**Background**
Club pilots who fly aerobatics want a radio-controlled model helicopter for the common 0.61 cu in (10 cc) glow engine. We are a specialist maker selling through model shops. The buyer builds the machine at home with hand tools, and after a crash asks the dealer for single parts. We expect to sell 500 a year.

**Goals**
- Fly loops, rolls and inverted, with at least 8 degrees of main-blade pitch each way from zero, and pull out at three times its weight.
- Hold its heading against full engine torque.
- Let the main rotor run on when the engine stops, for a landing without power.
- Carry at least 400 ml of fuel.
- Work with any seven-channel transmitter, including those that cannot mix controls.
- Shut the engine down if the radio signal fails.

**Constraints**
- Flying mass: 5 kg at most.
- Rotor diameter: 1.65 m at most. Blade tip speed: 135 m/s at most, for noise and safety.
- For the car: 1.5 m long, 0.4 m wide and 0.55 m high at most, with the main blades folded.
- Engine: reverse-running two-stroke, 1.0 N m at 15,000 rpm; 8 mm crankshaft threaded M8 x 1; lugs for M4 screws at 52 x 25 mm. A hand-held electric starter must reach it with the bodywork on. The exhaust must be silenced.
- Radio: 35 MHz, 4.8 V supply; standard servos of 0.6 N m, case 40 x 20 mm, screw holes 48 x 10 mm.
- It is used outdoors, wetted by methanol fuel and oil, and shaken by the engine.
- We have a machine shop with lathes, mills, routers and an assembly bench. Outside suppliers do moulding in plastics, rubber and metal, casting, forging, sheet metal, spinning, gear cutting, heat treatment, printing, coating and circuit boards.

The designer's answer:

**What 1.0 N m at 15,000 rpm has to do**

The engine gives 1.57 kW. Hovering at the 5 kg limit ideally takes about 170 W with a 1.46 m rotor, so most of the power is there for aerobatics. I gear the rotor down 9.44 to 1, to 1,590 rpm. The tips then run at 0.73 m x 166 rad/s = 121 m/s. At the permitted 1.65 m the same speed would give 137 m/s, over the limit.

Three loads follow.
- Mast torque is 1.0 x 9.44 x 0.92 = 8.7 N m, with 8 % lost in the gears.
- Each blade, estimated at 185 g with its centre of mass 0.4 m out, pulls 0.185 x 166² x 0.4 = 2.0 kN.
- The tail rotor, 803 mm behind the mast, must push 8.7 / 0.803 = 10.8 N.

**Getting 9.44 to 1 between narrow frames**

One gear pair with a 12-tooth pinion would need a wheel of 113 teeth. At module 1.5 that is 170 mm across, wider than the body. Two stages do it: 15 to 34 teeth, then 12 to 50. The last wheel has a pitch diameter of 75 mm, and its rim passes through slots in the frames.

The crankshaft stands upright, parallel to the mast, so both stages are spur gears. A level crankshaft would need a bevel pair at full power.

Both pinions are hardened C45 steel running on moulded acetal wheels. The last mesh carries 2.27 N m / 9 mm = 252 N on an 11 mm face. With a tooth form factor of 0.35 that is about 44 MPa, which is high for acetal over a long life. The main gear is therefore a wearing part held by four screws. Its life has still to be worked out from the fatigue strength of warm acetal, and the face widened if that is too short.

Two roller clutches in line, 5.3 N m each, join gear and mast: 10.6 N m against 8.7. They let the rotor run on. Their rating needs a shaft of at least 670 HV under the rollers, so the mast must be induction hardened there, and made of a steel such as Cf53, since C45 is sure to reach only about 600 HV. Its drawing asks for neither yet. A two-shoe centrifugal clutch, estimated at 4.5 N m at full speed, lets the engine start and idle with the rotor still.

**Plates that can be replaced one at a time**

A moulded tub would be scrapped by one crack. I use pairs of flat 2 mm plates in 6061-T6: lower frames 68 mm apart, upper frames 36 mm apart, and front frames for the radio. Glass-filled nylon blocks between them hold the bearings.

The mast is 10 mm C45 and runs in two 10 x 26 mm bearings. Torsion stresses it to 16 x 8,700 / (π x 10³) = 44 MPa, and to about 60 MPa at the hole for its cross bolt. An M3 cross bolt drives the hub: 8.7 N m across 10 mm is 870 N at each side, or 173 MPa on its thread section.

**A head that is steady and still quick**

If the swashplate moved only the paddles of a flybar, the response would be slow. If it moved only the blades, the machine would be restless. An arm on each blade grip, 8 mm to one ball and 18 mm to the other, blends both.

Three servos move the swashplate together, so collective has the push of three: 3 x 0.6 N m / 18 mm = 100 N. A small mixer board turns three plain receiver channels into their signals, so the transmitter need not mix.

Servo travel of 26 degrees on an 18 mm horn lifts the swashplate 7.9 mm. The blade linkage has an effective arm of 34.05 + 21.55 x 8/18 = 43.6 mm, which gives about 10 degrees of pitch each way.

An 8 mm steel spindle floats in two rubber dampers and ties the grips together. Each grip has two ball bearings and a thrust race. The blade's pull ends in an M4 screw: 2,050 / 8.78 = 233 MPa. The M5 blade bolt is in double shear, 52 MPa, and steel bushes in the grip reach up to the blade so that the bolt is not bent.

The blades have a beech spar, a cedar trailing edge and a lead strip near the nose.

**Driving the tail through a 22 mm boom**

A 2 mm spring-steel wire carries the drive, with bevel gears at both ends. The tail turns 5.47 times as fast as the mast, 8,700 rpm. Free over its 780 mm, the wire would start to whirl near 400 rpm, so it runs in a brass tube held by four discs in the boom. At an estimated 0.3 N m its shear stress is 16 x 300 / (π x 2³) = 191 MPa, and about half as much again at the flats ground for the couplings' set screws. A stiff tube shaft would need bearings of its own along the boom.

A second wire, 1.6 mm, sets the tail pitch through a bellcrank.

**Fuel, heat and noise**

The blow-moulded polyethylene tank holds about 500 ml and hangs in rubber mounts behind the mast. A tank on the mast line would keep the balance constant, but gears and servos fill that place. With about 0.43 kg of fuel 97 mm aft, the balance point moves some 9 mm during a flight.

A fan on the crankshaft blows down over the cylinder. The tuned pipe lies outside the left frame, hung between silicone washers, with a silencing chamber behind its reflecting cone.

**Making 500 a year**

- Nylon parts are moulded with draft. The seats of the mast, grip and swashplate bearings are milled afterwards and most pivots reamed; the two gearboxes keep their seats as moulded.
- Frames, and small plates in phenolic laminate, are routed flat, so they have no bends.
- Spacers, bushes and shafts are turned. The shafts are then ground.
- The four small bevel gears are metal injection moulded with their teeth, hardened, and ground in the bore.
- The canopy is vacuum formed in two ABS halves. The exhaust elbow is investment cast and the pipe cones are spun.

Engine, servos, receiver, fail-safe unit, gyro, battery, bearings, roller clutches, ball links and screws are bought.

**Leads and hoses**

The battery feeds the receiver through a 4 A fuse, a slide switch and two plugs. The swashplate servos' leads run forward, on both sides, to the mixer board; the tail servo's runs back to the gyro. Not every make of receiver has a fail-safe, so the throttle servo's lead passes through a separate fail-safe unit, taped to the top of the receiver. The fuel line hangs out in a loop on the right, where it is parted for filling, and passes behind the engine away from the hot elbow. A hose from the pipe pressurises the tank. A socket on the right side heats the glow plug for starting.

**Building and mending it**

The struts go onto the base first, then mast, layshaft and gear case, upper frames, and the tail as one unit. The engine follows with its fan and clutch, then front frames and radio, lower frames with servos and tank, head, exhaust, canopy and blades. Two stops on the base set the first gear mesh. Set screws in the tail drive stand in ground flats. The rear servo comes out from outside, and its window then gives access to the tail servo's horn.

**Check against the brief**

- Mass 5 kg: not shown. The design figure is 4.4 kg, and about 4.8 kg with a full tank on top, which leaves only 0.2 kg. The first machine has to be weighed, and lightened if it is over.
- Rotor 1.65 m: met, 1.46 m. Tip speed 135 m/s: met, 121 m/s.
- Folded size 1.5 x 0.4 x 0.55 m: met, 1.35 m long, under 0.3 m wide, and under 0.47 m high even with the flybar tipped.
- Pitch 8 degrees each way: met, about 10.
- Three times its weight: at 5 kg the blades need a mean lift coefficient near 0.56 and most of the 10 degrees of pitch, so the margin is thin. Steering draws on the same 26 degrees of servo travel; what is left for it has to be worked out, and the blades widened if it is too little. Then to be tested, with loops, rolls and inverted flight.
- Heading at full torque: to be tested. The tail blades need a lift coefficient near 0.9, close to their limit, so longer or wider ones must be drawn first.
- Landing without power: the rotor runs on, but the tail drive is ahead of the freewheel and stops with the engine. Only the fin then steadies the heading. To be tested; if the fin can't, the tail drive must be taken from the mast's side of the freewheel.
- Fuel 400 ml: met, about 500.
- Any seven-channel transmitter: met for mixing, by the mixer board; missed for make, since the PCM receiver must match the transmitter's code. The receiver must therefore be supplied to suit each buyer's transmitter; its room on the tray and its plugs have to be checked for each make. The model has only the one PCM receiver.
- Signal failure: the fail-safe, in the receiver or in the throttle servo's lead, closes the throttle, and the closed throttle stops the engine; to be tested. A receiver with its own fail-safe must be set to close the throttle and not to hold it, as the separate unit answers only to missing or broken pulses.
- Engine, servo and supply interfaces: met, with M4 lug screws at 52 x 25 mm, an M8 x 1 thread for the crankshaft, servo windows of 40.8 x 20.8 mm with holes at 48 x 10 mm, and a 4.8 V battery. Starter: missed as drawn; the kit needs an extension. The hole in the canopy is 30 mm across, and the starter cone's tip lies about 30 mm below it, where a bare starter cannot reach. The extension is a 10 mm steel rod with a rubber-lined cup, 24 mm across, at its foot and a cone for the starter at its top. The cup's mouth stands 240 mm above the ground and the starter 250 mm higher, at 490 mm, over the tipped flybar's 470. With blades and flybar turned 45 degrees to the body, the rod passes 82 x sin 45° = 58 mm from the middle line of each. The rotor must be held there by hand during the start. The extension is a loose tool, and the model lacks it; it must be added before release.
- Silenced exhaust: fitted; sound level to be tested.
- Fuel, oil and vibration: to be tested, above all on the nylon grips, which must bear each blade's 2.0 kN after soaking in fuel.
- Home building and single spares: met in the main. Most joints are screwed, but the canopy halves, stay ends and boom discs are glued, and some pins and bearings need a vice. Fan and hub, bell and pinion, and the tail slider, whose bearing is shut in by a glued yoke, are each sold as one.

design.py (build123d, millimetres) builds the pieces and their assembly, and ends with product, the parts list, where each made piece names the folder of its shop programs. Its other words: bodies: what moves as one, the first standing still; joins: how the copies of a body hold; joints: a tree, each at 0 in the pose drawn; loops: pins that close a linkage; couples: gears, screws, belts and cables; cables: drawn only; order: each copy with the way it comes from, and how far; show: about six seconds of the product at work; yearly: how many are made in a year; spec: the ratings, loads, sizes and flows of such a product; drives: what moves each axis; balances: it walks, flies, swims or balances. Part 1 of 5:

FILE: design.py
"""Morley 60: a glow-engined, radio-controlled model helicopter. x runs aft, the mast stands at x = 0, the exhaust side is -y."""

import contextlib
import functools
import math
from bisect import bisect
from collections import namedtuple
from itertools import accumulate

from build123d import *


# A hole made in the drill jig. kind: "plain", "ream" or "tap"; depth is that of the full diameter or of the thread.
Bore = namedtuple("Bore", "at along d depth kind", defaults=("plain",))
X, Y, Z = Vector(1, 0, 0), Vector(0, 1, 0), Vector(0, 0, 1)
SIDES = (-1, 1)
PITCH = {2: 0.4, 3: 0.5, 4: 0.7, 5: 0.8, 6: 0.75, 8: 1.0}
CLEAR = {2: 2.2, 3: 3.2, 4: 4.3}
DRAFT = 1.0
SEAT_GRIP = 0.06  # a nylon seat is so much smaller than its bearing
SEAT_STOCK = 0.4  # on the diameter of a moulded seat that is milled to size
SHAFT_SLIP, SHAFT_GLUE = 0.01, 0.025  # off a shaft that slides in its bearings, and off one that is set in them with dismantlable retaining compound
FLAT_DEPTH, FLAT_LENGTH = 0.3, 4  # of the notch in a shaft that takes a set screw
WASHER, LARGE_WASHER = {3: 0.5, 4: 0.8}, 0.8  # ISO 7089, ISO 7093
BEARINGS = {"6000": (10, 26, 8), "626": (6, 19, 6), "686": (6, 13, 5), "688": (8, 16, 5), "684": (4, 9, 4), "6805": (25, 37, 7), "R3": (4.76, 12.7, 4)}

# ---------------------------------------------------------------- main axes
BOOM_Z, TAIL_X, TAIL_HUB_Y = 195, 803, -57
SPINDLE_Z, FLYBAR_Z, BUTTON_TOP = 354, 372.5, 387
SWASH_Z, SLIDER_Z = 273, 294  # at mid collective
MAST_D, MAST_FOOT, MAST_TOP, MAST_BOLT_Z = 10, 68, 342, 330

# ---------------------------------------------------------------- pose
HEAD_TURN, BLADE_SWING, TEETER, FLYBAR_TILT, SWASH_TILT, TAIL_TURN, DEFLECTOR_TURN = 5, 9, 1.3, 8.5, 9, 42, 150
BLADE_FOLD, TAIL_FOLD = (-120, 90), (-80, 101)  # from straight, until the pieces meet
SWASH_THROW, FLYBAR_THROW, TEETER_THROW = 26, 14, 2.1  # each way from the middle
THROTTLE_THROW = (-35, 30)  # from shut, which stops the engine, to wide open
TAIL_THROW = (-16, 21)  # the longer way works against the rotor's torque

# ---------------------------------------------------------------- transmission
MODULE, BELL_TEETH, FIRST_TEETH, PINION_TEETH, MAIN_TEETH, MITRE_TEETH = 1.5, 15, 34, 12, 50, 16
TAKE_OFF_MODULE, WHEEL_TEETH, TAKE_OFF_TEETH = 0.8, 21, 16  # the tail turns 5.47 times as fast as the mast
FIRST_SHIFT, MAIN_SHIFT, BACKLASH, GEAR_FACE, MAIN_FACE = 0.25, 0.35, 0.15, 8, 11
LAY_Y = 7  # the tail drive passes beside the mast
LAY_X = -math.sqrt((MODULE * (PINION_TEETH + MAIN_TEETH) / 2) ** 2 - LAY_Y**2)
CRANK_X = LAY_X - math.sqrt((MODULE * (BELL_TEETH + FIRST_TEETH) / 2) ** 2 - LAY_Y**2)
MAIN_GEAR_Z, FIRST_GEAR_Z = 100, 222.5
LAYSHAFT_D, LAYSHAFT_FOOT, LAYSHAFT_TOP, PINION_PIN_Z = 6, 78, 234, 90
WEB, FIRST_PIN, PIN_SCREW_R = 3, (3, 24), 15.2
MITRE_NOSE, WHEEL_NOSE, MITRE_BACK, MITRE_SCREW, MITRE_ROOM = 5, 4, 16.5, 13.4, 18.4  # from the gears' apex
STUB_D, STUB_START, STUB_LENGTH, STUB_BEARINGS = 4.76, 5.5, 28, (MITRE_BACK, MITRE_BACK + 5.5)
COUPLING_START, COUPLING_LENGTH, COUPLING_BORE, COUPLING_SCREWS = STUB_BEARINGS[1] + 4, 14, 8, (5, 11)
DRIVE_WIRE_D, WIRE_FLAT = 2, (0.7, 7)  # the flat's height over the axis, and its length
DRIVE_WIRE_X = (LAY_X + COUPLING_START + COUPLING_BORE + 0.3, TAIL_X - COUPLING_START - COUPLING_BORE - 0.3)
FREEWHEEL_Z, FREEWHEEL_LENGTH, FREEWHEEL_BOLTS, FREEWHEEL_BORE = 83, 36, 13.5, 13.97  # two roller clutches of 5.3 N m each
LOWER_BEARING_Z, UPPER_BEARING_Z = 71, 230
CLIP_GROOVE = (8, LOWER_BEARING_Z - 1.05, LOWER_BEARING_Z)  # under the bearing, where the mast carries no torque

# ---------------------------------------------------------------- engine group
CYLINDER_Z, WASHER_Z, CRANK_TOP = 106, 162, 201
LUG_Y, LUG_Z = 26, 12.5  # 0.61 engine lugs, 52 x 25 for M4
BLOCK_SIDE, BLOCK_HEIGHT, BLOCK_SCREWS, STOP_SCREW_Z, STOP_THICK = 12.7, 55, (101, 132), 86.5, 4
CARB_X, CARB_Z, THROTTLE_ARM, THROTTLE_Y, BARREL_TURN = -30, 38, 14, 32, 40
CLUTCH_Z, CLUTCH_D, CLUTCH_THICK, SLIT_R, SLIT_WIDTH, SLIT_ARC = 181, 40, 10, 14.5, 2.5, 145
NECK, NECK_SLOT, NECK_ARC, CLUTCH_PLAY = 1.8, 4, (-6, 20), 0.4  # the necks let the shoes meet the lining at about 4700 rpm
BELL_BEARINGS_Z, BELL_SLEEVE_D, COLLET_LENGTH = (208, 222), 19.2, 9
FAN_HUB_D, FAN_TOP, DOWEL_R = 22.225, 9, 7.5
DUCT_FLOOR, DUCT_TOP, DUCT_R, DUCT_HALF, DUCT_FRONT, DUCT_WALL = 159.5, 175, 31.5, 26, -88, 2.2
DUCT_SCREWS, DUCT_SCREW_Z, SHROUD_SCREWS = (-30, -64), 168, [(23, 25.5), (-80, 28)]

# ---------------------------------------------------------------- chassis
PLATE = 2
LOWER_Y, UPPER_Y = 34, 18  # inner faces
FRONT_Y, SPACER_LENGTH = LOWER_Y - PLATE, LOWER_Y - UPPER_Y - PLATE
BASE_X, BASE_Z, BASE_DECK, BASE_TOP = (-80, 105), 67, 79, 82
BASE_SCREWS, BASE_SCREW_Z, RIB = (-65, -43, 39, 98), 76, 5.2
TIE_BARS, TIE_D = [(-60, 210), (74, 183), (88, 181)], 6.35
CASE_BOLTS = [(-25, 208), (-25, 183)]
BLOCK_BOLTS, BLOCK_X, BLOCK_FLOOR, BLOCK_TOP = [(-18.5, 234), (18.5, 234)], (-33, 25), 228, 238
RETAINER_SCREWS = [(13.5, 10.2), (-13.5, -10.2)]
GUIDE_SCREW_Y, GUIDE_SCREW_Z, GUIDE_TOP, GUIDE_SLOT = 8, 234, 287, 4.6
CLAMP_X, CLAMP_HALF, CLAMP_BOLT = 114, (22, 18), (17, 14)
FRONT_SCREWS, TRAY_SCREWS, TRAY_SCREW_Z = [(-77, 146), (-77, 206)], (-280, -182), 151
TANK_MOUNTS, TANK_MOUNT_D = [(86, 140), (70, 102)], 18
HOSE_HOLE, SWITCH_SCREWS, SWITCH_Z = (-4, 139), (-62, 2), 118
LOWER_FRAME = [(-86, 67, 3), (99, 67, 4), (105.5, 78, 4), (102, 92, 10), (104, 108, 20), (128, 158, 8), (124, 172, 6), (100, 190, 8), (66, 196, 6),
               (39, 150, 3), (31, 150, 3), (31, 189, 4), (-38, 189, 6), (-50, 217, 4), (-86, 217, 5)]
UPPER_FRAME = [(-66, 178.5, 3), (-19, 178.5, 4), (2, 200, 10), (24, 205, 10), (62, 188, 6), (69, 176, 4), (136, 175, 3), (136, 214, 3), (88, 214, 10), (30, 239, 8),
               (-28, 239, 3), (-28, 228.5, 2), (-18, 228.5, 2), (-18, 216.5, 2), (-66, 216.5, 3)]
FRONT_FRAME = [(-68, 138, 3), (-68, 215, 3), (-112, 215, 10), (-126, 241, 4), (-155, 241, 4), (-155, 184, 8), (-180, 159, 10), (-290, 159, 4), (-290, 141, 4),
               (-140, 141, 5), (-134, 160, 5), (-100, 160, 5), (-90, 138, 4)]

# ---------------------------------------------------------------- undercarriage
STRUT_X, STRUT_WIDTH, STRUT_THICK, STRUT_FLAT, STRUT_R, STRUT_RAKE, STRUT_BOLT_Y = (-67, 81), 20, 5.5, 40, 84, 8, 17
SKID_Y, SKID_Z, SKID_D, TUBE_WALL, FOOT_D, FOOT_LENGTH = 118, 8.5, 12.7, 0.9, 17, 35
SKID_REAR, SKID_STRAIGHT, SKID_BEND_R, SKID_BEND, SKID_TOE = 139, 283, 50, 27, 21
WHIP_LENGTH, WHIP_RISE = 135, 4

# ---------------------------------------------------------------- tank and exhaust
TANK = [(42, 84), (137, 86), (151, 158), (137, 172), (61, 174), (42, 149)]
CLUNK = (114, 4.5, 92)
TANK_HALF, TANK_WALL, TANK_NECK_Z, TANK_NECK_D, TANK_MOUTH = 32, 1.2, 123, 22, 32
PIPE_START, PIPE_RISE, PIPE_D, HEADER_D = (-80, -51.9, 102), 9, 38.1, 16
PIPE_SPLAY = 4  # keeps the hot manifold off the canopy, and the barrel off the tank
PORT_S, MANIFOLD_LEG, PORT_BOLT, PORT_WIDTH, MANIFOLD_END = -36, 28, 13, 18, 14  # along the pipe from its start
CONE_S, SEAM_S, PIPE_END_S, CONE_WALL = (18, 44, 98), 149, 250, 0.76
BAFFLE_SKIRT, BAFFLE_LENGTH, BAFFLE_TIP_D = 8, 62, 12
JOINER_S, JOINER_D, TIE_S, NIPPLE_S = (-2, 41), 20.6, (6, 35), 136
BAND_S, BAND_WIDTH, BAND_THICK, BAND_GAP, BAND_BEND, BAND_HOLE, BAND_HOLE_D, BAND_TOP = 205, 12, 1.21, 1.5, 1.5, 28.5, 3.6, 33.5
RUBBER_WASHER, RUBBER_SQUEEZED = (8, 2), 1.7  # the band hangs between two
PIPE = Pos(PIPE_START) * Rot(0, -PIPE_RISE, 0) * Rot(0, 0, -PIPE_SPLAY)
BAND_EYE = (PIPE * Pos(BAND_S, 0, BAND_HOLE)).position
PIPE_PYLON = (BAND_EYE.X, BAND_EYE.Z)

# ---------------------------------------------------------------- radio and links
SERVO_SIZE, SERVO_HOLES, SERVO_OFFSET, SERVO_TAB, HORN, HORN_FACES = (40, 20), (48, 10), 10, 2.5, 18, (12, 15)  # standard-size servo
SERVO_RUBBER, SERVO_HOLE_D = 1, 4.5
SERVO_Z, FRONT_SERVO_X, REAR_SERVO_X, THROTTLE_SERVO = 168, -25, 17, (-141, 199)
TRAY_X, TRAY_Z, TRAY_FLOOR, STRAP_X = (-292, -172), 145, 2.5, -256
PEG_D, PEG_LENGTH, NOSE_MOUNT_X, NOSE_MOUNT_Z, NOSE_FOOT, NOSE_DRAFT, NOSE_WALL, NOSE_HOLE = 5, 24, -307, (146, 159), 12, 0.2, 2, 9
SPONGE, SPONGE_AT = (12, 8, 24.8), (-235, 153)
HEADER_X, HEADER_PITCH = 11, 9  # on the board: inputs ahead, outputs aft
BOARD_X, BOARD_SIZE, BOARD_HOLES, BOARD_Z = -197, (40, 46), (16, 19), 153
BALL_D, BALL_STAND, EYE_REACH, ROD_THREAD = 5, 4, 13, 10
ROD_LENGTHS = {"Swash rod": 82, "Head rod": 67, "Short rod": 40}
LEVER, BUSH_FLANGE, BUSH_D, BUSH_BORE, BUSH_LENGTH, LEVER_GAP = 4.5, 0.5, 4.5, 3.1, 5.2, 0.55
DRIVER_LENGTH, DRIVER_SLEEVE, DRIVER_BUSH, DRIVER_BUSH_D = 21, (-9, 2.5), 11.9, 3.2
NYLON_PLAY = 0.1  # of a reamed nylon bore on its bush or shaft

# ---------------------------------------------------------------- rotor head
SWASH_BALL_D, SWASH_R, SWASH_DROP, CENTRE_R = 16, 33, 11, 21
RING_SCREW_R, RING_SCREW_ANGLES = 22.5, (90, 210, 330)
SLIDER_HALF, LOWER_PIVOT, LOWER_ARMS = 8.75, -7.5, (-16.5, 18.5)
GUIDE_PINS, GUIDE_PIN_Z = [(6.9, -4), (-6.9, 4)], (289, 324)
HUB_FOOT, HUB_STEM_D, HUB_HALF, HUB_WIDTH, HUB_UNDER, HUB_WAIST, HUB_TOP = 316, 21, 30, 21, 344.5, 360.5, 363.5
HUB_FLATS, HUB_FLATS_TOP = 19, MAST_BOLT_Z + 5  # for the cross bolt's head and nut
SPINDLE_D, SPINDLE_HALF, DAMPER_D, DAMPER_LENGTH = 8, 62.5, 14, 9
GRIP_ROOT, GRIP_BEARINGS, GRIP_FORK, BLADE_BOLT_R, GRIP_ARM_Y, GRIP_PAD = 35, (35, 52), 71, 100, -25, 12.5
BLADE_BOLT, BLADE_BUSH_D, BLADE_BUSH_FLANGE, GRIP_WASHER, GRIP_WASHER_BORE = (5, 35), 8, 1, 1, 11.5
MIXER_ARMS, CRADLE_BALL_Y = (8, -18), GRIP_ARM_Y - LEVER_GAP + BALL_STAND
BUTTON_D = 70
OPERATING_BAR, OPERATING_HALF, OPERATING_SCREW_Y = (19.05, 6.35), 11, 7
CRANK_REACH, CRANK_DROP, CRANK_BEND, CRANK_THREAD = 15.8, 15, 3, 7  # a flybar link leaves its ball so far and so steeply, then bends down
FLYBAR_D, PADDLE_ROOT, PADDLE_SPAN, PADDLE_CHORD, PADDLE_THICK, PADDLE_THREAD = 4, 215, 100, 50, 5.6, 14
BLADE_LENGTH, BLADE_CHORD, BLADE_NOSE, BLADE_ROOT, BLADE_HEEL, BLADE_EDGE = 630, 60, 18, 12, -22, 1.0
BLADE_SECTIONS = [(BLADE_HEEL, 14), (20, 14), (110, 9.5), (BLADE_LENGTH, 8.5)]  # from the bolt, thickness
BLADE_PLAN = [(BLADE_HEEL, -BLADE_NOSE, 6), (BLADE_LENGTH, -BLADE_NOSE, 8), (BLADE_LENGTH, BLADE_CHORD - BLADE_NOSE, 4), (45, BLADE_CHORD - BLADE_NOSE, 30), (BLADE_HEEL, 13, 6)]
SPAR_REAR, SPAR_RUN_OUT = 3, (70, 150)  # the beech ends at 35 % of the chord, and widens to all of it at the root
LEAD_X, LEAD_Y, LEAD_SIZE, GROOVE_WIDTH = (275, 610), -12.5, (3.8, 3), 4  # brings the centre of gravity to 31 % of the chord
DOUBLER_END = 50

# ---------------------------------------------------------------- tail
BOOM_D, BOOM_X, SUPPORT_X = 22.225, (92, 762), (96, 320, 530, 745)
BOOM_PEG_X, BOOM_PEG_D = 754.5, 4
CONTROL_Y, CONTROL_D, CONTROL_FRONT, CONTROL_LEG, CONTROL_BEND, CONNECTOR_X = -5, 1.6, 72.5, 8, 2.5, 67
GUIDE_TUBES, GUIDE_X = {"Drive tube": (3, 0.4), "Control tube": (2.6, 0.4)}, (90, 757)
TAILPLANE_X, TAILPLANE_BOLT_Y, SADDLE_TOP, STAY_BOLT_Z, STAY_LUG = 636, 15, 13.2, 176, 5
TAILPLANE = [(-18, 0, 30), (6, 84, 6), (36, 84, 5), (24, 0, 30), (36, -84, 5), (6, -84, 6)]
STAY_D, STAY_WALL, STAY_EYE, STAY_NECK, STAY_PLUG = 6.35, 0.7, 5.4, 11, 16
STAY_RUN = Vector(TAILPLANE_X - BASE_SCREWS[-1], LOWER_Y + PLATE - STAY_LUG / 2, STAY_BOLT_Z - BASE_SCREW_Z)
STAY_SPLAY = math.degrees(math.asin(STAY_RUN.Y / STAY_RUN.length))
FIN = [(741, 205, 4), (801, 263, 3), (832, 263, 2), (797, 207, 8), (795, 181, 20), (827, 66, 8), (822, 56, 4), (802, 60, 6), (750, 181, 20)]
FIN_Y, FIN_POSTS, FIN_SCREW_Z = 23, (-51, -26), 8
TAIL_CASE_BOLTS, TAIL_CASE_FLANGE, TAIL_SLEEVE_X, TAIL_SLIT = [(-49, -16.2), (-44, 17), (-15, -9.5), (14.3, 4)], 2.5, -56, 21
TAIL_SHAFT_Y, TAIL_BEARINGS_Y = (TAIL_HUB_Y - 6.35, 21.5), (LAY_Y - MITRE_BACK - 5, 16.5)
BELLCRANK_X, BELLCRANK_Y, BELLCRANK_HEIGHT, BELLCRANK_LUG, RING_Y, SLEEVE_LENGTH = 774, -39, 16, 5, -25, 23
TAIL_BALL = (13, 13, 2.25)  # on the grip: along the blade, along the chord, toward the slider
YOKE_Y = TAIL_HUB_Y + TAIL_BALL[2] + DRIVER_LENGTH
TAIL_HUB_HALF, TAIL_GRIP_SCREW, TAIL_BOLT_R, TAIL_ROOT, TAIL_GRIP_THICK = 10, (25.6, 6.3), 37.5, 5, 6
TAIL_THRUST = (2.9, 1.4)  # housing washer with cage and shim, shaft washer
THRUST_SLEEVE_D, THRUST_SLEEVE_BORE, THRUST_FLANGE, THRUST_PLAY = 4.98, 4.1, (7, 1.2), 0.03
TAIL_BLADE = [(5, 11, 4.6), (12, 18, 4.2), (21, 26, 3.6), (50, 23, 3.0), (76, 20, 2.5), (82, 15, 2.0)]  # from the bolt: chord, thickness

# ---------------------------------------------------------------- canopy
# x, belly, crease, crown, half width, fullness above, lean above, waist under the cowl, fullness below
CANOPY_ROWS = [
    (-426, 141, 144, 147, 3, 2.0, 0.0, 0, 2.0),
    (-423, 137, 143, 151, 9, 2.0, 0.0, 0, 2.0),
    (-414, 132, 142, 157, 19, 2.0, 0.02, 0, 2.0),
    (-392, 120, 142, 170, 33, 2.2, 0.06, 0, 2.0),
    (-347, 105, 143, 198, 47, 2.4, 0.14, 0, 2.0),
    (-298, 94, 144, 219, 56, 2.6, 0.22, 0, 2.2),
    (-248, 85, 145, 235, 61, 2.8, 0.28, 0, 2.5),
    (-212, 79, 147, 246, 64, 3.0, 0.30, 0, 3.0),
    (-182, 68, 150, 252, 66, 3.2, 0.31, 0, 3.2),
    (-145, 66, 155, 261, 68, 3.4, 0.32, 2, 4.6),
    (-110, 66, 158, 271, 69, 3.4, 0.32, 6, 6.5),
    (-80, 66, 160, 284, 70, 3.4, 0.32, 8, 7.0),
    (-44, 66, 161, 302, 70, 4.2, 0.32, 6, 7.0),
    (0, 66, 162, 320, 69, 5.0, 0.32, 2, 7.0),
    (56, 66, 163, 324, 68, 5.2, 0.35, 0, 7.0),
]
CANOPY_WALL, GLUE_LINE, SCREEN_WALL, SCREEN_GAP, CANOPY_TOP = 1.1, 0.16, 0.7, 0.15, 302
CANOPY_TRIM = [(-440, 55, 0), (-108, 55, 0), (-102, 80, 8), (-29, 161, 20), (14, 185, 8), (52, CANOPY_TOP, 16), (-440, CANOPY_TOP, 0)]  # x, z, corner radius
WINDOW = [(-316, 225, 0), (-302, 182, 30), (-293, 168, 7), (-198, 167, 20), (-128, 205, 14), (-127, 231, 14), (-172, 250, 7), (-195, 275, 0)]
SCREEN_TRIM = [(-398, 178, 0), (-386, 161, 6), (-186, 161, 12), (-118, 205, 7), (-118, 236, 7), (-165, 255, 7), (-165, 275, 0), (-398, 275, 0)]
SCREEN_SCREWS = [(-375, 166), (-301, 165), (-187, 166), (-123, 210), (-123, 231)]
SCOOP = [(-400, 139, 0), (-178, 141, 22), (-155, 102, 40), (-152, 83, 4), (-400, 83, 0)]
SCOOP_FLOOR = [(-350, 46, 143), (-170, 52, 143), (-160, 44, 88)]  # x, half width, z
SCOOP_BLEND, SCOOP_RIM = 3, 2.5
INTAKE = [(-177, 129), (-165, 112), (-159, 99)]
INTAKE_WIDTH, STARTER_HOLE, GROMMET_HOLE = 4, 30, 7
CANOPY_PYLON, PYLON_LENGTH = (-55, 187), 26.5


# ================================================================ sketches and simple bodies
def outline(corners):
    """A face through corners (u, v) or (u, v, radius)."""
    points = [Vector(c[0], c[1]) for c in corners]
    ends, edges = [], []
    for k, (c, p) in enumerate(zip(corners, points)):
        a, b = (points[k - 1] - p).normalized(), (points[(k + 1) % len(points)] - p).normalized()
        radius, half = c[2] if len(c) > 2 else 0, math.acos(a.dot(b)) / 2
        ends.append((p + a * (radius / math.tan(half)), p + (a + b).normalized() * (radius / math.sin(half) - radius), p + b * (radius / math.tan(half))) if radius else (p, None, p))
    for (start, middle, end), following in zip(ends, ends[1:] + ends[:1]):
        if middle is not None:
            edges.append(Edge.make_three_point_arc(start, middle, end))
        if (following[0] - end).length > 1e-6:
            edges.append(Edge.make_line(end, following[0]))
    face = Face(Wire(edges))
    return face if face.normal_at().Z > 0 else -face


def section(*points):
    """The half section in XZ through (diameter, z), for a revolve about Z."""
    return Plane.XZ * outline([(d / 2, z) for d, z in points])


def core(*points):
    """The same, closed along the axis."""
    return section((0, points[0][1]), *points, (0, points[-1][1]))


def along(face, way, at=(0, 0, 0)):
    """A half section and its axis, laid from Z to another way."""
    return Plane(at, z_dir=way) * face, Axis(at, way)


def disc(d, x=0, y=0, z=0):
    return Face(Wire.make_circle(d / 2, Plane((x, y, z))))


def oblong(x0, x1, y0, y1, z=0, radius=0):
    return Pos(0, 0, z) * outline([(x0, y0, radius), (x1, y0, radius), (x1, y1, radius), (x0, y1, radius)])


def lever(a, a_d, b, b_d):
    """A face round two eyes."""
    a, b = Vector(a), Vector(b)
    way = (b - a).normalized()
    rims = [way.rotate(Axis.Z, s * math.degrees(math.acos((a_d - b_d) / 2 / (b - a).length))) for s in (1, -1)]
    ends = [[c + r * (d / 2) for r in rims] for c, d in ((a, a_d), (b, b_d))]
    return Face(Wire([Edge.make_three_point_arc(ends[0][0], a - way * (a_d / 2), ends[0][1]), Edge.make_line(ends[0][1], ends[1][1]),
                      Edge.make_three_point_arc(ends[1][1], b + way * (b_d / 2), ends[1][0]), Edge.make_line(ends[1][0], ends[0][0])]))


def polar(radius, angle):
    return Vector(radius * math.cos(math.radians(angle)), radius * math.sin(math.radians(angle)))


def drilled_out(bores):
    """What the drills, reamers and taps of a list take away."""
    solids = []
    for b in bores:
        drill, deep = (b.d - PITCH[b.d], b.depth + 2 * PITCH[b.d]) if b.kind == "tap" else (b.d, b.depth)
        steps = [(b.d, -0.3), (b.d, b.depth), *([(drill, b.depth), (drill, deep)] if b.kind == "tap" else [])]
        face, axis = along(section((0, -0.3), *steps, (0, deep + 0.3 * drill)), b.along, b.at)
        solids.append(Solid.revolve(face, 360, axis))
    return solids


def xyz(point):
    return [round(v, 5) for v in point]


def threads(bores, male=False):
    return [{"male": male, "d": b.d, "pitch": PITCH[b.d], "from": xyz(b.at), "to": xyz(Vector(b.at) + Vector(b.along) * b.depth)} for b in bores if b.kind == "tap"]


def half_tooth(radius, module, teeth, shift, backlash):
    """Half the angle, in degrees, that a 20 degree involute tooth takes at a radius."""
    pressure, pitch = math.radians(20), module * teeth / 2
    roll = math.acos(min(pitch * math.cos(pressure) / radius, 1))
    return math.degrees((module * (math.pi / 2 + 2 * shift * math.tan(pressure)) - backlash) / (2 * pitch) + math.tan(pressure) - pressure - math.tan(roll) + roll)


def gear_face(teeth, shift, backlash=BACKLASH):
    """A spur gear with a tooth on +X."""
    root, tip, edges = MODULE * (teeth / 2 + shift - 1.25), MODULE * (teeth / 2 + shift + 1), []
    flank = [(r, half_tooth(r, MODULE, teeth, shift, backlash)) for r in (root + (tip - root) * k / 4 for k in range(5))]
    for k in range(teeth):
        at, step = 360 * k / teeth, 360 / teeth
        rising, falling = [polar(r, at - a) for r, a in flank], [polar(r, at + a) for r, a in flank[::-1]]
        edges += [Edge.make_spline(rising), Edge.make_three_point_arc(rising[-1], polar(tip, at), falling[0]), Edge.make_spline(falling),
                  Edge.make_three_point_arc(falling[-1], polar(root, at + step / 2), polar(root, at + step - flank[0][1]))]
    return Face(Wire(edges))


def half_thickness(s, thick, edge):
    """Of a symmetrical four-digit aerofoil, at the share s of its chord."""
    return 5 * (thick - 0.3 * edge) * (0.2969 * math.sqrt(s) - 0.126 * s - 0.3516 * s**2 + 0.2843 * s**3 - 0.1036 * s**4) + edge / 2 * s


def aerofoil(x, nose, chord, thick, edge):
    """A section across X, with its leading edge at y = nose and its trailing edge toward +y."""
    shares = [(k / 10) ** 2 for k in range(-10, 11)]
    points = [Vector(x, nose + chord * s, math.copysign(half_thickness(s, thick, edge), k - 10)) for k, s in enumerate(shares)]
    return Face(Wire([Edge.make_spline(points, parameters=list(range(21))), Edge.make_line(points[-1], points[0])]))


def plate(corners, holes=(), windows=()):
    """A routed plate: holes are (x, y, diameter), windows are faces."""
    with BuildPart() as sheet:
        with BuildSketch():
            add(outline(corners))
            for x, y, d in holes:
                add(disc(d, x, y), mode=Mode.SUBTRACT)
            for window in windows:
                add(window, mode=Mode.SUBTRACT)
        extrude(amount=PLATE)
    return sheet.part


def tube(d, wall, length):
    with BuildPart() as piece:
        with BuildSketch():
            Circle(d / 2)
            if wall:
                Circle(d / 2 - wall, mode=Mode.SUBTRACT)
        extrude(amount=length)
    return piece.part


def turned(face, bores=()):
    with BuildPart() as piece:
        revolve(face, Axis.Z)
        if bores:
            add(drilled_out(bores), mode=Mode.SUBTRACT)
    return piece.part


def sleeve(outside, inside, length, edge=0.3):
    return turned(section((inside, 0), (outside - 2 * edge, 0), (outside, edge), (outside, length - edge), (outside - 2 * edge, length), (inside, length)))


# ================================================================ undercarriage
STRUT_DROP = BASE_Z - SKID_Z
STRUT_PLANE = Plane((0, 0, 0), x_dir=X, z_dir=(0, -STRUT_RAKE, STRUT_DROP))
STRUT_BORES = [*(Bore((s * STRUT_BOLT_Y, 0, 0), -Y, CLEAR[3], STRUT_THICK + 1) for s in SIDES),
               *(Bore((s * (SKID_Y - 11), -STRUT_DROP, -STRUT_RAKE), X * s, 3, 5.5, "tap") for s in SIDES)]


def arch(thin):
    """The strut seen from ahead, thinned on both faces for draft."""
    rims = []
    for radius in (STRUT_R - thin, STRUT_R - STRUT_THICK + thin):
        right = [Vector(STRUT_FLAT, -STRUT_R) + polar(radius, a) for a in (90, 55, 21)]
        rims.append((right, [Vector(-p.X, p.Y) for p in right]))
    edges = [Edge.make_three_point_arc(*points) for rim in rims for points in rim] + [Edge.make_line(right[0], left[0]) for right, left in rims]
    return Face(Wire(edges + [Edge.make_line(rims[0][k][2], rims[1][k][2]) for k in (0, 1)]))


def make_strut(drilled=True):
    half = FOOT_LENGTH / 2
    with BuildPart() as strut:
        loft([Pos(0, 0, k * STRUT_WIDTH / 2) * (STRUT_PLANE * arch(0.12 * abs(k))) for k in (-1, 0, 1)], ruled=True)
        for s in SIDES:
            foot = (s * SKID_Y, -STRUT_DROP, -STRUT_RAKE)
            revolve(*along(core((FOOT_D - 0.6, -half), (FOOT_D, 0), (FOOT_D - 0.6, half)), Z, foot))
            revolve(*along(core((5.6, 0), (5.6, 11)), X * -s, foot))
            revolve(*along(core((SKID_D + 0.4, -half), (SKID_D + 0.05, 0), (SKID_D + 0.4, half)), Z, foot), mode=Mode.SUBTRACT)
        if drilled:
            add(drilled_out(STRUT_BORES), mode=Mode.SUBTRACT)
    return strut.part


def make_skid():
    """From its rear end toward -x."""
    with BuildPart() as skid:
        with BuildLine(Plane.XZ) as path:
            run = Line((0, 0), (-SKID_STRAIGHT, 0))
            bend = JernArc(run @ 1, run % 1, SKID_BEND_R, -SKID_BEND)
            Line(bend @ 1, bend @ 1 + (bend % 1) * SKID_TOE)
        with BuildSketch(Plane.YZ):
            Circle(SKID_D / 2)
            Circle(SKID_D / 2 - TUBE_WALL, mode=Mode.SUBTRACT)
        sweep(path=path.line)
    return skid.part


def make_skid_cap():
    plug = SKID_D - 2 * TUBE_WALL - 0.08
    return turned(section((7.4, -7), (plug - 0.8, -7), (plug, -6), (plug, 0), (SKID_D, 0), (SKID_D - 0.1, 1.5), (4.5, 12), (0, 13), (0, 9), (2.5, 9), (7, 1)))


# ================================================================ chassis
STOP_X, STOP_Y = CRANK_X + BLOCK_SIDE, LOWER_Y - BLOCK_SIDE / 2
BASE_BORES = [*(Bore((x, s * LOWER_Y, BASE_SCREW_Z), Y * -s, 3, 8.5, "tap") for x in BASE_SCREWS for s in SIDES),
              *(Bore((STOP_X, s * STOP_Y, STOP_SCREW_Z), X, CLEAR[3], STOP_THICK + 1) for s in SIDES),
              *(Bore((x, s * STRUT_BOLT_Y, BASE_Z), Z, 3, 11.5, "tap") for x in STRUT_X for s in SIDES)]


def make_base(drilled=True):
    """A deck with a skirt and ribs under it, the seats of the two foot bearings, and a stop for each engine block."""
    deep, (x0, x1), under = BASE_DECK - BASE_Z, BASE_X, SEAT_GRIP + (0 if drilled else SEAT_STOCK)
    with BuildPart() as base:
        deck = oblong(x0, x1, -LOWER_Y, LOWER_Y, BASE_DECK, 3)
        extrude(deck, BASE_TOP - BASE_DECK)
        extrude(-deck, deep, taper=0.6)
        extrude(oblong(x0 + 2.2, x1 - 2.2, 2.2 - LOWER_Y, LOWER_Y - 2.2, BASE_Z, 2), deep, taper=DRAFT, mode=Mode.SUBTRACT)
        for x in (-22, 26, 60):
            extrude(-oblong(x - 1, x + 1, 1 - LOWER_Y, LOWER_Y - 1, BASE_DECK), 6, taper=DRAFT)
        for s in SIDES:
            extrude(oblong(STOP_X, STOP_X + STOP_THICK, s * STOP_Y - 5, s * STOP_Y + 5, BASE_TOP), STOP_SCREW_Z + 4 - BASE_TOP, taper=0.5)
            for x in BASE_SCREWS:
                extrude(-oblong(x - RIB / 2, x + RIB / 2, *sorted((s * (LOWER_Y - 12), s * (LOWER_Y - 1))), BASE_DECK), 6)
            for x in STRUT_X:
                extrude(-disc(8, x, s * STRUT_BOLT_Y, BASE_DECK), deep, taper=DRAFT)
                extrude(disc(2.5, x, s * STRUT_BOLT_Y, BASE_Z), BASE_TOP - BASE_Z, mode=Mode.SUBTRACT)
        extrude(-disc(31, z=BASE_DECK), BASE_DECK - LOWER_BEARING_Z, taper=DRAFT)
        for x, y in RETAINER_SCREWS:
            extrude(-disc(6, x, -y, BASE_DECK), BASE_DECK - LOWER_BEARING_Z, taper=DRAFT)
            extrude(disc(1.9, x, -y, LOWER_BEARING_Z), 8, taper=0.5, mode=Mode.SUBTRACT)
        revolve(core((26.6, LOWER_BEARING_Z), (26 - SEAT_GRIP, LOWER_BEARING_Z + 0.5), (26 - under, LOWER_BEARING_Z + 0.8), (26 - under, BASE_DECK), (22, BASE_DECK), (22, BASE_TOP)), Axis.Z, mode=Mode.SUBTRACT)
        seat = (LAY_X, LAY_Y, BASE_DECK)
        revolve(*along(core((23.6, -2.5), (24, 0), (23.6, 6)), Z, seat))
        revolve(*along(core((15.5, -2.5), (15.5, 0), (19 - under, 0), (19 - under, 5.2), (19 - SEAT_GRIP, 5.5), (19.6, 6)), Z, seat), mode=Mode.SUBTRACT)
        if drilled:
            add(drilled_out(BASE_BORES), mode=Mode.SUBTRACT)
    return base.part


def servo_cutouts(x, z):
    """The screw holes and the window for an upright servo whose case has its middle at x, z."""
    holes = [(x + a * SERVO_HOLES[1] / 2, z + b * SERVO_HOLES[0] / 2, CLEAR[3]) for a in SIDES for b in SIDES]
    return holes, oblong(x - SERVO_SIZE[1] / 2 - 0.4, x + SERVO_SIZE[1] / 2 + 0.4, z - SERVO_SIZE[0] / 2 - 0.4, z + SERVO_SIZE[0] / 2 + 0.4, radius=1.7)


def make_lower_frame():
    servos = [servo_cutouts(x, SERVO_Z - SERVO_OFFSET) for x in (FRONT_SERVO_X, REAR_SERVO_X)]
    screws = [*((x, BASE_SCREW_Z) for x in BASE_SCREWS), *TIE_BARS, *FRONT_SCREWS, CANOPY_PYLON, PIPE_PYLON, *((x, SWITCH_Z) for x in SWITCH_SCREWS)]
    holes = [*((x, z, CLEAR[3]) for x, z in screws), *((CRANK_X + BLOCK_SIDE / 2, z, 4.1) for z in BLOCK_SCREWS), *servos[0][0], *servos[1][0],
             *((x, z, TANK_MOUNT_D) for x, z in TANK_MOUNTS), (*HOSE_HOLE, 10)]
    gear_slot = oblong(-23, 23, MAIN_GEAR_Z - 7.5, MAIN_GEAR_Z + 7.5, radius=2)
    return plate(LOWER_FRAME, holes, [servos[0][1], servos[1][1], gear_slot])


CLAMP_BOLTS = [(CLAMP_X + a * CLAMP_BOLT[0], BOOM_Z + b * CLAMP_BOLT[1]) for a in SIDES for b in SIDES]


def make_upper_frame():
    key_hole = (LAY_X + COUPLING_START + COUPLING_SCREWS[1], BOOM_Z, 4)  # to the drive wire's set screw
    return plate(UPPER_FRAME, [key_hole, *((x, z, CLEAR[3]) for x, z in (*TIE_BARS, *CASE_BOLTS, *BLOCK_BOLTS, *CLAMP_BOLTS, (CLAMP_X, BOOM_Z)))])


def make_front_frame():
    holes, window = servo_cutouts(THROTTLE_SERVO[0], THROTTLE_SERVO[1] + SERVO_OFFSET)
    screws = [*FRONT_SCREWS, *((CRANK_X + x, DUCT_SCREW_Z) for x in DUCT_SCREWS), *((x, TRAY_SCREW_Z) for x in TRAY_SCREWS)]
    return plate(FRONT_FRAME, [*holes, *((x, z, CLEAR[3]) for x, z in screws)], [window])


def make_swash_guide():
    """A fork for the swashplate's pin."""
    right = [(13, 229, 2), (13, 240, 3), (7, GUIDE_TOP, 2), (GUIDE_SLOT / 2, GUIDE_TOP, 1), (GUIDE_SLOT / 2, 239.5, 2)]
    corners = right + [(-y, z, radius) for y, z, radius in right[::-1]]
    return plate(corners, [(s * GUIDE_SCREW_Y, GUIDE_SCREW_Z, CLEAR[3]) for s in SIDES])


def make_bearing_retainer():
    """Holds a mast bearing's outer ring in its seat."""
    with BuildPart() as retainer:
        with BuildSketch():
            add([lever((0, 0), 30, screw, 6.4) for screw in RETAINER_SCREWS])
            Circle(11, mode=Mode.SUBTRACT)
            with Locations(*RETAINER_SCREWS):
                Circle(1.2, mode=Mode.SUBTRACT)
        extrude(amount=PLATE)
    return retainer.part


NUT_PLATE = (16.5, 6.35, 4)
NUT_PLATE_BORES = [Bore((s * SERVO_HOLES[1] / 2, 0, NUT_PLATE[2] / 2), -Z, 3, NUT_PLATE[2] + 1.1, "tap") for s in SIDES]


def make_servo_nut_plate():
    """Takes the two screws at one end of a servo, where no spanner has room."""
    with BuildPart() as strip:
        Box(*NUT_PLATE)
        add(drilled_out(NUT_PLATE_BORES), mode=Mode.SUBTRACT)
    return strip.part


SWITCH_X, GLOW_X, CHARGE_X = -16, -37, -50


def make_switch_plate():
    x0, x1 = SWITCH_SCREWS[0] - 5, SWITCH_SCREWS[1] + 5
    holes = [*((x, SWITCH_Z, CLEAR[3]) for x in SWITCH_SCREWS), *((SWITCH_X + s * 10, SWITCH_Z, CLEAR[2]) for s in SIDES), (GLOW_X, SWITCH_Z, 6.2), (CHARGE_X, SWITCH_Z, 8.2)]
    return plate([(x0, SWITCH_Z - 8, 3), (x1, SWITCH_Z - 8, 3), (x1, SWITCH_Z + 8, 3), (x0, SWITCH_Z + 8, 3)], holes, [oblong(SWITCH_X - 5.5, SWITCH_X + 5.5, SWITCH_Z - 3, SWITCH_Z + 3, radius=1.7)])


def post_bores(length):
    deep = 9 if length > 24 else 7
    return [Bore((0, 0, 0), Z, 3, deep, "tap"), Bore((0, 0, length), -Z, 3, deep, "tap")]


def post(d, length):
    """A round bar, tapped M3 from both ends."""
    return turned(core((d - 0.6, 0), (d, 0.3), (d, length - 0.3), (d - 0.6, length)), post_bores(length))


def make_tie_bar():
    return post(TIE_D, 2 * UPPER_Y)


def make_pylon():
    """Two carry the canopy, one the pipe, and four the tail servo."""
    return post(7.938, PYLON_LENGTH)


def make_spacer():
    return sleeve(TIE_D, CLEAR[3], SPACER_LENGTH)


BEARING_BLOCK_BORES = [*(Bore((x, s * UPPER_Y, z), Y * -s, CLEAR[3], 4) for x, z in BLOCK_BOLTS for s in SIDES),
                       *(Bore((BLOCK_X[0], s * GUIDE_SCREW_Y, GUIDE_SCREW_Z), X, 3, 7, "tap") for s in SIDES)]


def make_bearing_block(drilled=True):
    """A tray with the seat of the mast's top bearing."""
    (x0, x1), deep = BLOCK_X, BLOCK_TOP - UPPER_BEARING_Z
    under = SEAT_GRIP + (0 if drilled else SEAT_STOCK)
    with BuildPart() as block:
        extrude(oblong(x0, x1, -UPPER_Y, UPPER_Y, BLOCK_FLOOR, 3), BLOCK_TOP - BLOCK_FLOOR)
        extrude(-oblong(x0 + 2.8, x1 - 2.8, 2.8 - UPPER_Y, UPPER_Y - 2.8, BLOCK_TOP, 2), deep, taper=DRAFT, mode=Mode.SUBTRACT)
        extrude(disc(31.6, z=UPPER_BEARING_Z), deep, taper=DRAFT)
        for s in SIDES:
            extrude(oblong(x0 + 1, x0 + 10, s * GUIDE_SCREW_Y - RIB / 2, s * GUIDE_SCREW_Y + RIB / 2, UPPER_BEARING_Z), deep - 1)
        for x, y in RETAINER_SCREWS:
            extrude(disc(6, x, y, UPPER_BEARING_Z), deep, taper=DRAFT)
            extrude(-disc(1.9, x, y, BLOCK_TOP), 7, taper=0.5, mode=Mode.SUBTRACT)
        revolve(core((22, BLOCK_FLOOR), (22, UPPER_BEARING_Z), (26 - under, UPPER_BEARING_Z), (26 - under, BLOCK_TOP - 0.8), (26 - SEAT_GRIP, BLOCK_TOP - 0.5), (26.6, BLOCK_TOP)), Axis.Z, mode=Mode.SUBTRACT)
        if drilled:
            add(drilled_out(BEARING_BLOCK_BORES), mode=Mode.SUBTRACT)
    return block.part


CLAMP_GAP = 0.3  # each half stands this far off the boom's middle, so that the bolts can squeeze


def boom_room(x0=-100, x1=100):
    face, axis = along(core((BOOM_D, x0), (BOOM_D, x1)), X)
    return Solid.revolve(face, 360, axis)


CLAMP_BORES = [Bore((0, 0, UPPER_Y), -Z, 3, UPPER_Y - BOOM_D / 2 + 1.2, "tap")]


def make_boom_clamp(drilled=True):
    """The tip of a screw in its middle stands in a hole of the boom."""
    long, high = CLAMP_HALF
    with BuildPart() as clamp:
        extrude(oblong(-long, long, -high, high, CLAMP_GAP, 2.5), UPPER_Y - CLAMP_GAP, taper=0.6)
        extrude(-oblong(1.8 - long, long - 1.8, 1.8 - high, high - 1.8, UPPER_Y, 1.5), UPPER_Y - 2.6, taper=DRAFT, mode=Mode.SUBTRACT)
        revolve(*along(core((BOOM_D + 4.4, 1 - long), (BOOM_D + 4.4, long - 1)), X))
        for x, z in CLAMP_BOLTS:
            extrude(disc(7, x - CLAMP_X, z - BOOM_Z, 1), UPPER_Y - 1, taper=0.6)
            extrude(-disc(CLEAR[3] + 0.3, x - CLAMP_X, z - BOOM_Z, UPPER_Y), UPPER_Y, taper=0.5, mode=Mode.SUBTRACT)
        extrude(disc(7, z=BOOM_D / 2), UPPER_Y - BOOM_D / 2, taper=0.6)
        extrude(-disc(2.4, z=UPPER_Y), UPPER_Y - BOOM_D / 2 + 1, taper=0.5, mode=Mode.SUBTRACT)
        add(boom_room(), mode=Mode.SUBTRACT)
        split(bisect_by=Plane.XY.offset(CLAMP_GAP))
        if drilled:
            add(drilled_out(CLAMP_BORES), mode=Mode.SUBTRACT)
    return clamp.part


ENGINE_BLOCK_BORES = [*(Bore((-BLOCK_SIDE / 2, LUG_Y - LOWER_Y + BLOCK_SIDE / 2, CYLINDER_Z + s * LUG_Z), X, 4, BLOCK_SIDE + 1.5, "tap") for s in SIDES),
                      *(Bore((0, BLOCK_SIDE / 2, z), -Y, 4, BLOCK_SIDE + 1.5, "tap") for z in BLOCK_SCREWS),
                      Bore((-BLOCK_SIDE / 2, 0, STOP_SCREW_Z), X, 3, BLOCK_SIDE + 1.1, "tap")]


def make_engine_block():
    """It stands on the base, against a stop. The holes run through, so one piece serves both sides."""
    with BuildPart() as block:
        with BuildSketch(Plane.XY.offset(BASE_TOP)):
            Rectangle(BLOCK_SIDE, BLOCK_SIDE)
        extrude(amount=BLOCK_HEIGHT)
        add(drilled_out(ENGINE_BLOCK_BORES), mode=Mode.SUBTRACT)
    return block.part


TRAY_BORES = [Bore((x, s * FRONT_Y, TRAY_SCREW_Z), Y * -s, 3, 7.8, "tap") for x in TRAY_SCREWS for s in SIDES]
BOARD_SCREWS = [(BOARD_X + a * BOARD_HOLES[0], b * BOARD_HOLES[1]) for a in SIDES for b in SIDES]


def make_radio_tray(drilled=True):
    """The peg at its front carries the canopy's nose."""
    (x0, x1), floor = TRAY_X, TRAY_Z + TRAY_FLOOR
    with BuildPart() as tray:
        extrude(oblong(x0, x1, -FRONT_Y, FRONT_Y, TRAY_Z, 3), TRAY_FLOOR + 6.5)
        extrude(-oblong(x0 + 2, x1 - 2, 2 - FRONT_Y, FRONT_Y - 2, floor + 6.5, 2), 6.5, taper=DRAFT, mode=Mode.SUBTRACT)
        revolve(*along(core((PEG_D, -1), (PEG_D, PEG_LENGTH - 6), (2, PEG_LENGTH)), -X, (x0, 0, floor)))
        for s in SIDES:
            for x in TRAY_SCREWS:
                extrude(oblong(x - RIB / 2, x + RIB / 2, *sorted((s * (FRONT_Y - 8.5), s * (FRONT_Y - 1))), floor), 6.5)
            extrude(oblong(STRAP_X - 9, STRAP_X + 9, *sorted((s * 21, s * 24.5)), TRAY_Z, 1), TRAY_FLOOR, mode=Mode.SUBTRACT)
        for x, y in BOARD_SCREWS:
            extrude(disc(5.4, x, y, floor), BOARD_Z - floor, taper=DRAFT)
            extrude(disc(1.8, x, y, floor), BOARD_Z - floor, mode=Mode.SUBTRACT)
        if drilled:
            add(drilled_out(TRAY_BORES), mode=Mode.SUBTRACT)
    return tray.part


def make_mixer_board():
    """Turns collective, roll and pitch into the three swashplate servos' signals."""
    with BuildPart() as board:
        with BuildSketch():
            Rectangle(*BOARD_SIZE)
            with GridLocations(2 * BOARD_HOLES[0], 2 * BOARD_HOLES[1], 2, 2):
                Circle(1.35, mode=Mode.SUBTRACT)
        extrude(amount=1.6)
    return board.part


# ================================================================ tank and exhaust
def tank_body(wall=0.0, past=0.0):
    """The tank's outside, or with wall its room; past carries the neck on."""
    with BuildPart() as body:
        with BuildSketch():
            add(outline([(x, z, 12) for x, z in TANK]))
            offset(amount=-wall)
        extrude(amount=TANK_HALF - wall, taper=DRAFT, both=True)
        fillet([e for e in body.edges() if abs(e.center().Z) > TANK_HALF - wall - 0.01], 6 - wall)
        revolve(*along(core((TANK_NECK_D - 2 * wall, TANK_MOUTH - past), (TANK_NECK_D - 2 * wall, TANK[0][0] + 6)), X, (0, TANK_NECK_Z, 0)))
        for x, z in TANK_MOUNTS:
            for s in SIDES:
                boss = core((14.6 - 2 * wall, TANK_HALF - 3), (14 - 2 * wall, TANK_HALF + 3 - 0.6 * wall), (11.6 - wall, TANK_HALF + 4.2 - wall))
                revolve(*along(boss, Z * s, (x, z, 0)))
    return body.part


def make_tank():
    """500 cc; a boss on each side sits in each rubber mount."""
    with BuildPart() as tank:
        add(tank_body())
        add(tank_body(TANK_WALL, 1), mode=Mode.SUBTRACT)
    return tank.part


def make_tank_mount():
    flange = LOWER_Y - TANK_HALF + 0.5
    return turned(section((14.2, -flange), (23, -flange), (23, 0), (TANK_MOUNT_D, 0), (TANK_MOUNT_D, PLATE), (14, PLATE)))


MANIFOLD_OUT, MANIFOLD_FACE = MANIFOLD_END - PORT_S, Plane((0, MANIFOLD_LEG, 0), x_dir=polar(1, PIPE_SPLAY), z_dir=polar(1, PIPE_SPLAY - 90))
MANIFOLD_BORES = [Bore((0, MANIFOLD_LEG, s * PORT_BOLT), MANIFOLD_FACE.z_dir, CLEAR[3], 4.5) for s in SIDES]


def manifold_cores(past=0.0):
    """The two cores that meet in the elbow."""
    faces = [along(core((11.4, -3), (12.4, length), (12.4, length + 1 + past)), way) for way, length in ((Y, MANIFOLD_LEG), (X, MANIFOLD_OUT))]
    return [Solid.revolve(face, 360, axis) for face, axis in faces]


def make_manifold(drilled=True):
    """An elbow from the exhaust port to the joiner."""
    with BuildPart() as manifold:
        revolve(*along(core((11, -8), (HEADER_D + 0.6, -5), (HEADER_D + 0.6, MANIFOLD_LEG - 1)), Y))
        revolve(*along(core((HEADER_D, 0), (HEADER_D, MANIFOLD_OUT - 1), (HEADER_D - 1, MANIFOLD_OUT)), X))
        with BuildSketch(MANIFOLD_FACE):
            RectangleRounded(PORT_WIDTH, 2 * PORT_BOLT + 8, 5)
        extrude(amount=4)
        add(manifold_cores(), mode=Mode.SUBTRACT)
        if drilled:
            add(drilled_out(MANIFOLD_BORES), mode=Mode.SUBTRACT)
    return manifold.part


CONE_MANDREL = [(HEADER_D / 2 - CONE_WALL, 0), (HEADER_D / 2 - CONE_WALL, CONE_S[1] - CONE_S[0]), (PIPE_D / 2 - CONE_WALL, CONE_S[2] - CONE_S[0]), (PIPE_D / 2 - CONE_WALL, SEAM_S - CONE_S[0])]
CONE_BORES = [Bore((PIPE_D / 2, 0, NIPPLE_S - CONE_S[0]), -X, 4, 2)]

def make_pipe_cone():
    return turned(section(*((2 * r, z) for r, z in CONE_MANDREL), *((2 * (r + CONE_WALL), z) for r, z in CONE_MANDREL[::-1])), CONE_BORES)


def make_pipe_barrel():
    return tube(PIPE_D, TUBE_WALL, PIPE_END_S - SEAM_S)


BAFFLE_R = PIPE_D / 2 - TUBE_WALL - 0.05
BAFFLE_MANDREL = [(BAFFLE_TIP_D / 2 - CONE_WALL, CONE_WALL), (BAFFLE_R - CONE_WALL, BAFFLE_LENGTH - BAFFLE_SKIRT), (BAFFLE_R - CONE_WALL, BAFFLE_LENGTH)]
BAFFLE_BORES = [Bore(polar(12, 60 * k) + Z * (12 + 8 * (k % 2)), polar(-1, 60 * k), 4.2, 7) for k in range(6)]


def make_pipe_baffle():
    """The reflecting cone, from its closed tip; the gas passes its holes into the silencing chamber. Its skirt backs the pipe's seam."""
    outside = [(2 * BAFFLE_R, BAFFLE_LENGTH), (2 * BAFFLE_R, BAFFLE_LENGTH - BAFFLE_SKIRT), (BAFFLE_TIP_D - 0.2, 0), (0, 0)]
    return turned(section((0, CONE_WALL), *((2 * r, z) for r, z in BAFFLE_MANDREL), *outside), BAFFLE_BORES)


def make_pipe_end():
    spigot = PIPE_D - 2 * TUBE_WALL - 0.1
    return turned(section((33, -3), (spigot - 0.6, -3), (spigot, -2.7), (spigot, 0), (PIPE_D, 0), (PIPE_D, 1.5), (PIPE_D - 2, 3), (12, 4), (12, 21), (11, 22), (9, 22), (9, 1), (33, 0.5)))


def make_pressure_nipple():
    return turned(section((1.6, -1.5), (3.9, -1.5), (3.9, 0), (6, 0), (6, 1.5), (3.6, 1.5), (3.6, 7), (3, 8), (1.6, 8)))


def make_joiner():
    return tube(JOINER_D, (JOINER_D - HEADER_D) / 2 + 0.15, JOINER_S[1] - JOINER_S[0])


BAND_FOLD_R = BAND_BEND + BAND_THICK
BAND_OPEN = math.degrees(math.asin((BAND_GAP / 2 + BAND_FOLD_R) / (PIPE_D / 2 + BAND_FOLD_R)))  # half the angle that the ring leaves open


def make_pipe_band():
    """A strip rolled round the pipe, with two ears along +X that one screw draws together."""
    def rim(s, depth):
        centre = polar(PIPE_D / 2 + BAND_FOLD_R, s * BAND_OPEN)
        fold = [centre + polar(BAND_FOLD_R - depth, s * a) for a in (180 + BAND_OPEN, 225 + BAND_OPEN / 2, 270)]
        return fold, Vector(BAND_TOP, fold[2].Y)

    edges = [Edge.make_line(rim(s, 0)[1], rim(s, BAND_THICK)[1]) for s in SIDES]
    for depth in (0, BAND_THICK):
        edges.append(Edge.make_three_point_arc(rim(1, depth)[0][0], (-PIPE_D / 2 - depth, 0), rim(-1, depth)[0][0]))
        edges += [e for fold, tip in (rim(s, depth) for s in SIDES) for e in (Edge.make_three_point_arc(*fold), Edge.make_line(fold[2], tip))]
    with BuildPart() as band:
        extrude(Face(Wire(edges)), BAND_WIDTH / 2, both=True)
        with Locations(Plane((BAND_HOLE, 0, 0), z_dir=Y)):
            Cylinder(BAND_HOLE_D / 2, 10, mode=Mode.SUBTRACT)
    return band.part


# ================================================================ fan and clutch
def make_collet():
    with BuildPart() as collet:
        revolve(section((8, 0), (14, 0), (14 - 0.3 * COLLET_LENGTH, COLLET_LENGTH), (8, COLLET_LENGTH)), Axis.Z)
        extrude(oblong(0, 8, -0.8, 0.8), COLLET_LENGTH, mode=Mode.SUBTRACT)
    return collet.part


FAN_HUB_TOP, DOWELS = CLUTCH_Z - WASHER_Z, [polar(DOWEL_R, 90 * s) for s in SIDES]
FAN_HUB_BORES = [Bore(place + Z * FAN_HUB_TOP, -Z, 2.98, 6.6, "ream") for place in DOWELS]


def make_fan_hub():
    """Wedges the collet onto the crankshaft, and drives the clutch by two dowels. The fan is moulded on its knurl."""
    top = FAN_HUB_TOP
    return turned(section((13.7, 1), (FAN_HUB_D, 1), (FAN_HUB_D, top - 0.4), (FAN_HUB_D - 0.8, top), (8.1, top), (8.1, 11), (10.7, 11)), FAN_HUB_BORES)


def make_fan():
    with BuildPart() as fan:
        revolve(section((FAN_HUB_D, 1), (56, 1), (56, 3), (27.2, 3), (26.8, FAN_TOP), (FAN_HUB_D, FAN_TOP)), Axis.Z)
        for k in range(12):
            extrude(Rot(0, 0, 30 * k) * oblong(15, 27.6, -0.9, 0.9, 3), 9, taper=DRAFT)
    return fan.part


DUCT_BORES = [Bore((x, s * FRONT_Y, DUCT_SCREW_Z), Y * -s, 3, 7.5, "tap") for x in DUCT_SCREWS for s in SIDES]
SHROUD_EARS = [(x, s * y) for x, y in SHROUD_SCREWS for s in SIDES]


def make_duct(drilled=True):
    """The fan's housing, with a volute tongue, and a skirt that leads the air down over the cylinder."""
    high, deep, mouth = DUCT_TOP - DUCT_FLOOR, DUCT_TOP - DUCT_FLOOR - 2, DUCT_FRONT + 39
    with BuildPart() as duct:
        extrude(disc(2 * DUCT_R, z=DUCT_FLOOR), high, taper=0.6)
        extrude(oblong(DUCT_FRONT, 0, -DUCT_HALF, DUCT_HALF, DUCT_FLOOR, 5), high, taper=0.6)
        extrude(-oblong(DUCT_FRONT, mouth, -DUCT_HALF, DUCT_HALF, DUCT_FLOOR, 5), 28, taper=0.7)
        for x, y in SHROUD_EARS:
            extrude(disc(6.4, x, y, DUCT_FLOOR), high, taper=0.6)
        for x in DUCT_SCREWS:
            extrude(oblong(x - 2.7, x + 2.7, -FRONT_Y, FRONT_Y, DUCT_FLOOR), DUCT_SCREW_Z + 3 - DUCT_FLOOR, taper=0.6)
        inner = DUCT_WALL - 0.3
        extrude(-disc(2 * (DUCT_R - inner), z=DUCT_TOP), deep, taper=0.6, mode=Mode.SUBTRACT)
        extrude(-oblong(DUCT_FRONT + inner, 0, inner - DUCT_HALF, DUCT_HALF - inner, DUCT_TOP, 3), deep, taper=0.6, mode=Mode.SUBTRACT)
        extrude(Pos(0, 0, DUCT_FLOOR + 2) * lever((-17, 25.2), 1.8, (-31, 9), 1.8), deep, taper=0.6)
        extrude(oblong(DUCT_FRONT + inner, mouth - inner, inner - DUCT_HALF, DUCT_HALF - inner, DUCT_FLOOR - 28, 3), 28, taper=0.7, mode=Mode.SUBTRACT)
        extrude(oblong(DUCT_FRONT + 3, mouth - 3, 3 - DUCT_HALF, DUCT_HALF - 3, DUCT_FLOOR, 3), 2, mode=Mode.SUBTRACT)
        extrude(disc(24.3, z=DUCT_FLOOR), 2, mode=Mode.SUBTRACT)
        for x, y in SHROUD_EARS:
            extrude(-disc(1.9, x, y, DUCT_TOP), 5.4, taper=0.5, mode=Mode.SUBTRACT)
        if drilled:
            add(drilled_out(DUCT_BORES), mode=Mode.SUBTRACT)
    return duct.part


def make_top_shroud():
    with BuildPart() as shroud:
        with BuildSketch():
            Circle(DUCT_R)
            add(oblong(DUCT_FRONT, 0, -DUCT_HALF, DUCT_HALF, radius=5))
            with Locations(*SHROUD_EARS):
                Circle(3.2)
                Circle(1.2, mode=Mode.SUBTRACT)
            Circle(24, mode=Mode.SUBTRACT)
        extrude(amount=2)
    return shroud.part


def clutch_slit(turn):
    """The middle line of one slit: round the hub, then out through the rim."""
    return Wire([Edge.make_three_point_arc(*(polar(SLIT_R, turn + SLIT_ARC * k / 2) for k in range(3))), Edge.make_line(polar(SLIT_R, turn + SLIT_ARC), polar(CLUTCH_D / 2 + 2, turn + SLIT_ARC))])


def neck_slot(turn):
    """The middle line of the slot at a slit's root, which leaves a long neck at the rim."""
    start, end = NECK_ARC
    return Edge.make_three_point_arc(*(polar(CLUTCH_D / 2 - NECK - NECK_SLOT / 2, turn + a) for a in (start, (start + end) / 2, end)))


CLUTCH_BORES = [Bore(place, Z, 3.03, CLUTCH_THICK + 0.7, "ream") for place in DOWELS]


def make_clutch(slit=True):
    """The flywheel; two slits free the shoes, which swing out against the lining at speed."""
    with BuildPart() as clutch:
        revolve(section((8, 0), (22, 0), (22, 1), (CLUTCH_D - 0.6, 1), (CLUTCH_D, 1.3), (CLUTCH_D, CLUTCH_THICK - 0.3), (CLUTCH_D - 0.6, CLUTCH_THICK), (8, CLUTCH_THICK)), Axis.Z)
        if slit:
            with BuildSketch():
                for edge in (*clutch_slit(0).edges(), *clutch_slit(180).edges()):
                    SlotArc(edge, SLIT_WIDTH)
                for turn in (0, 180):
                    SlotArc(neck_slot(turn), NECK_SLOT)
            extrude(amount=CLUTCH_THICK, mode=Mode.SUBTRACT)
            add(drilled_out(CLUTCH_BORES), mode=Mode.SUBTRACT)
    return clutch.part
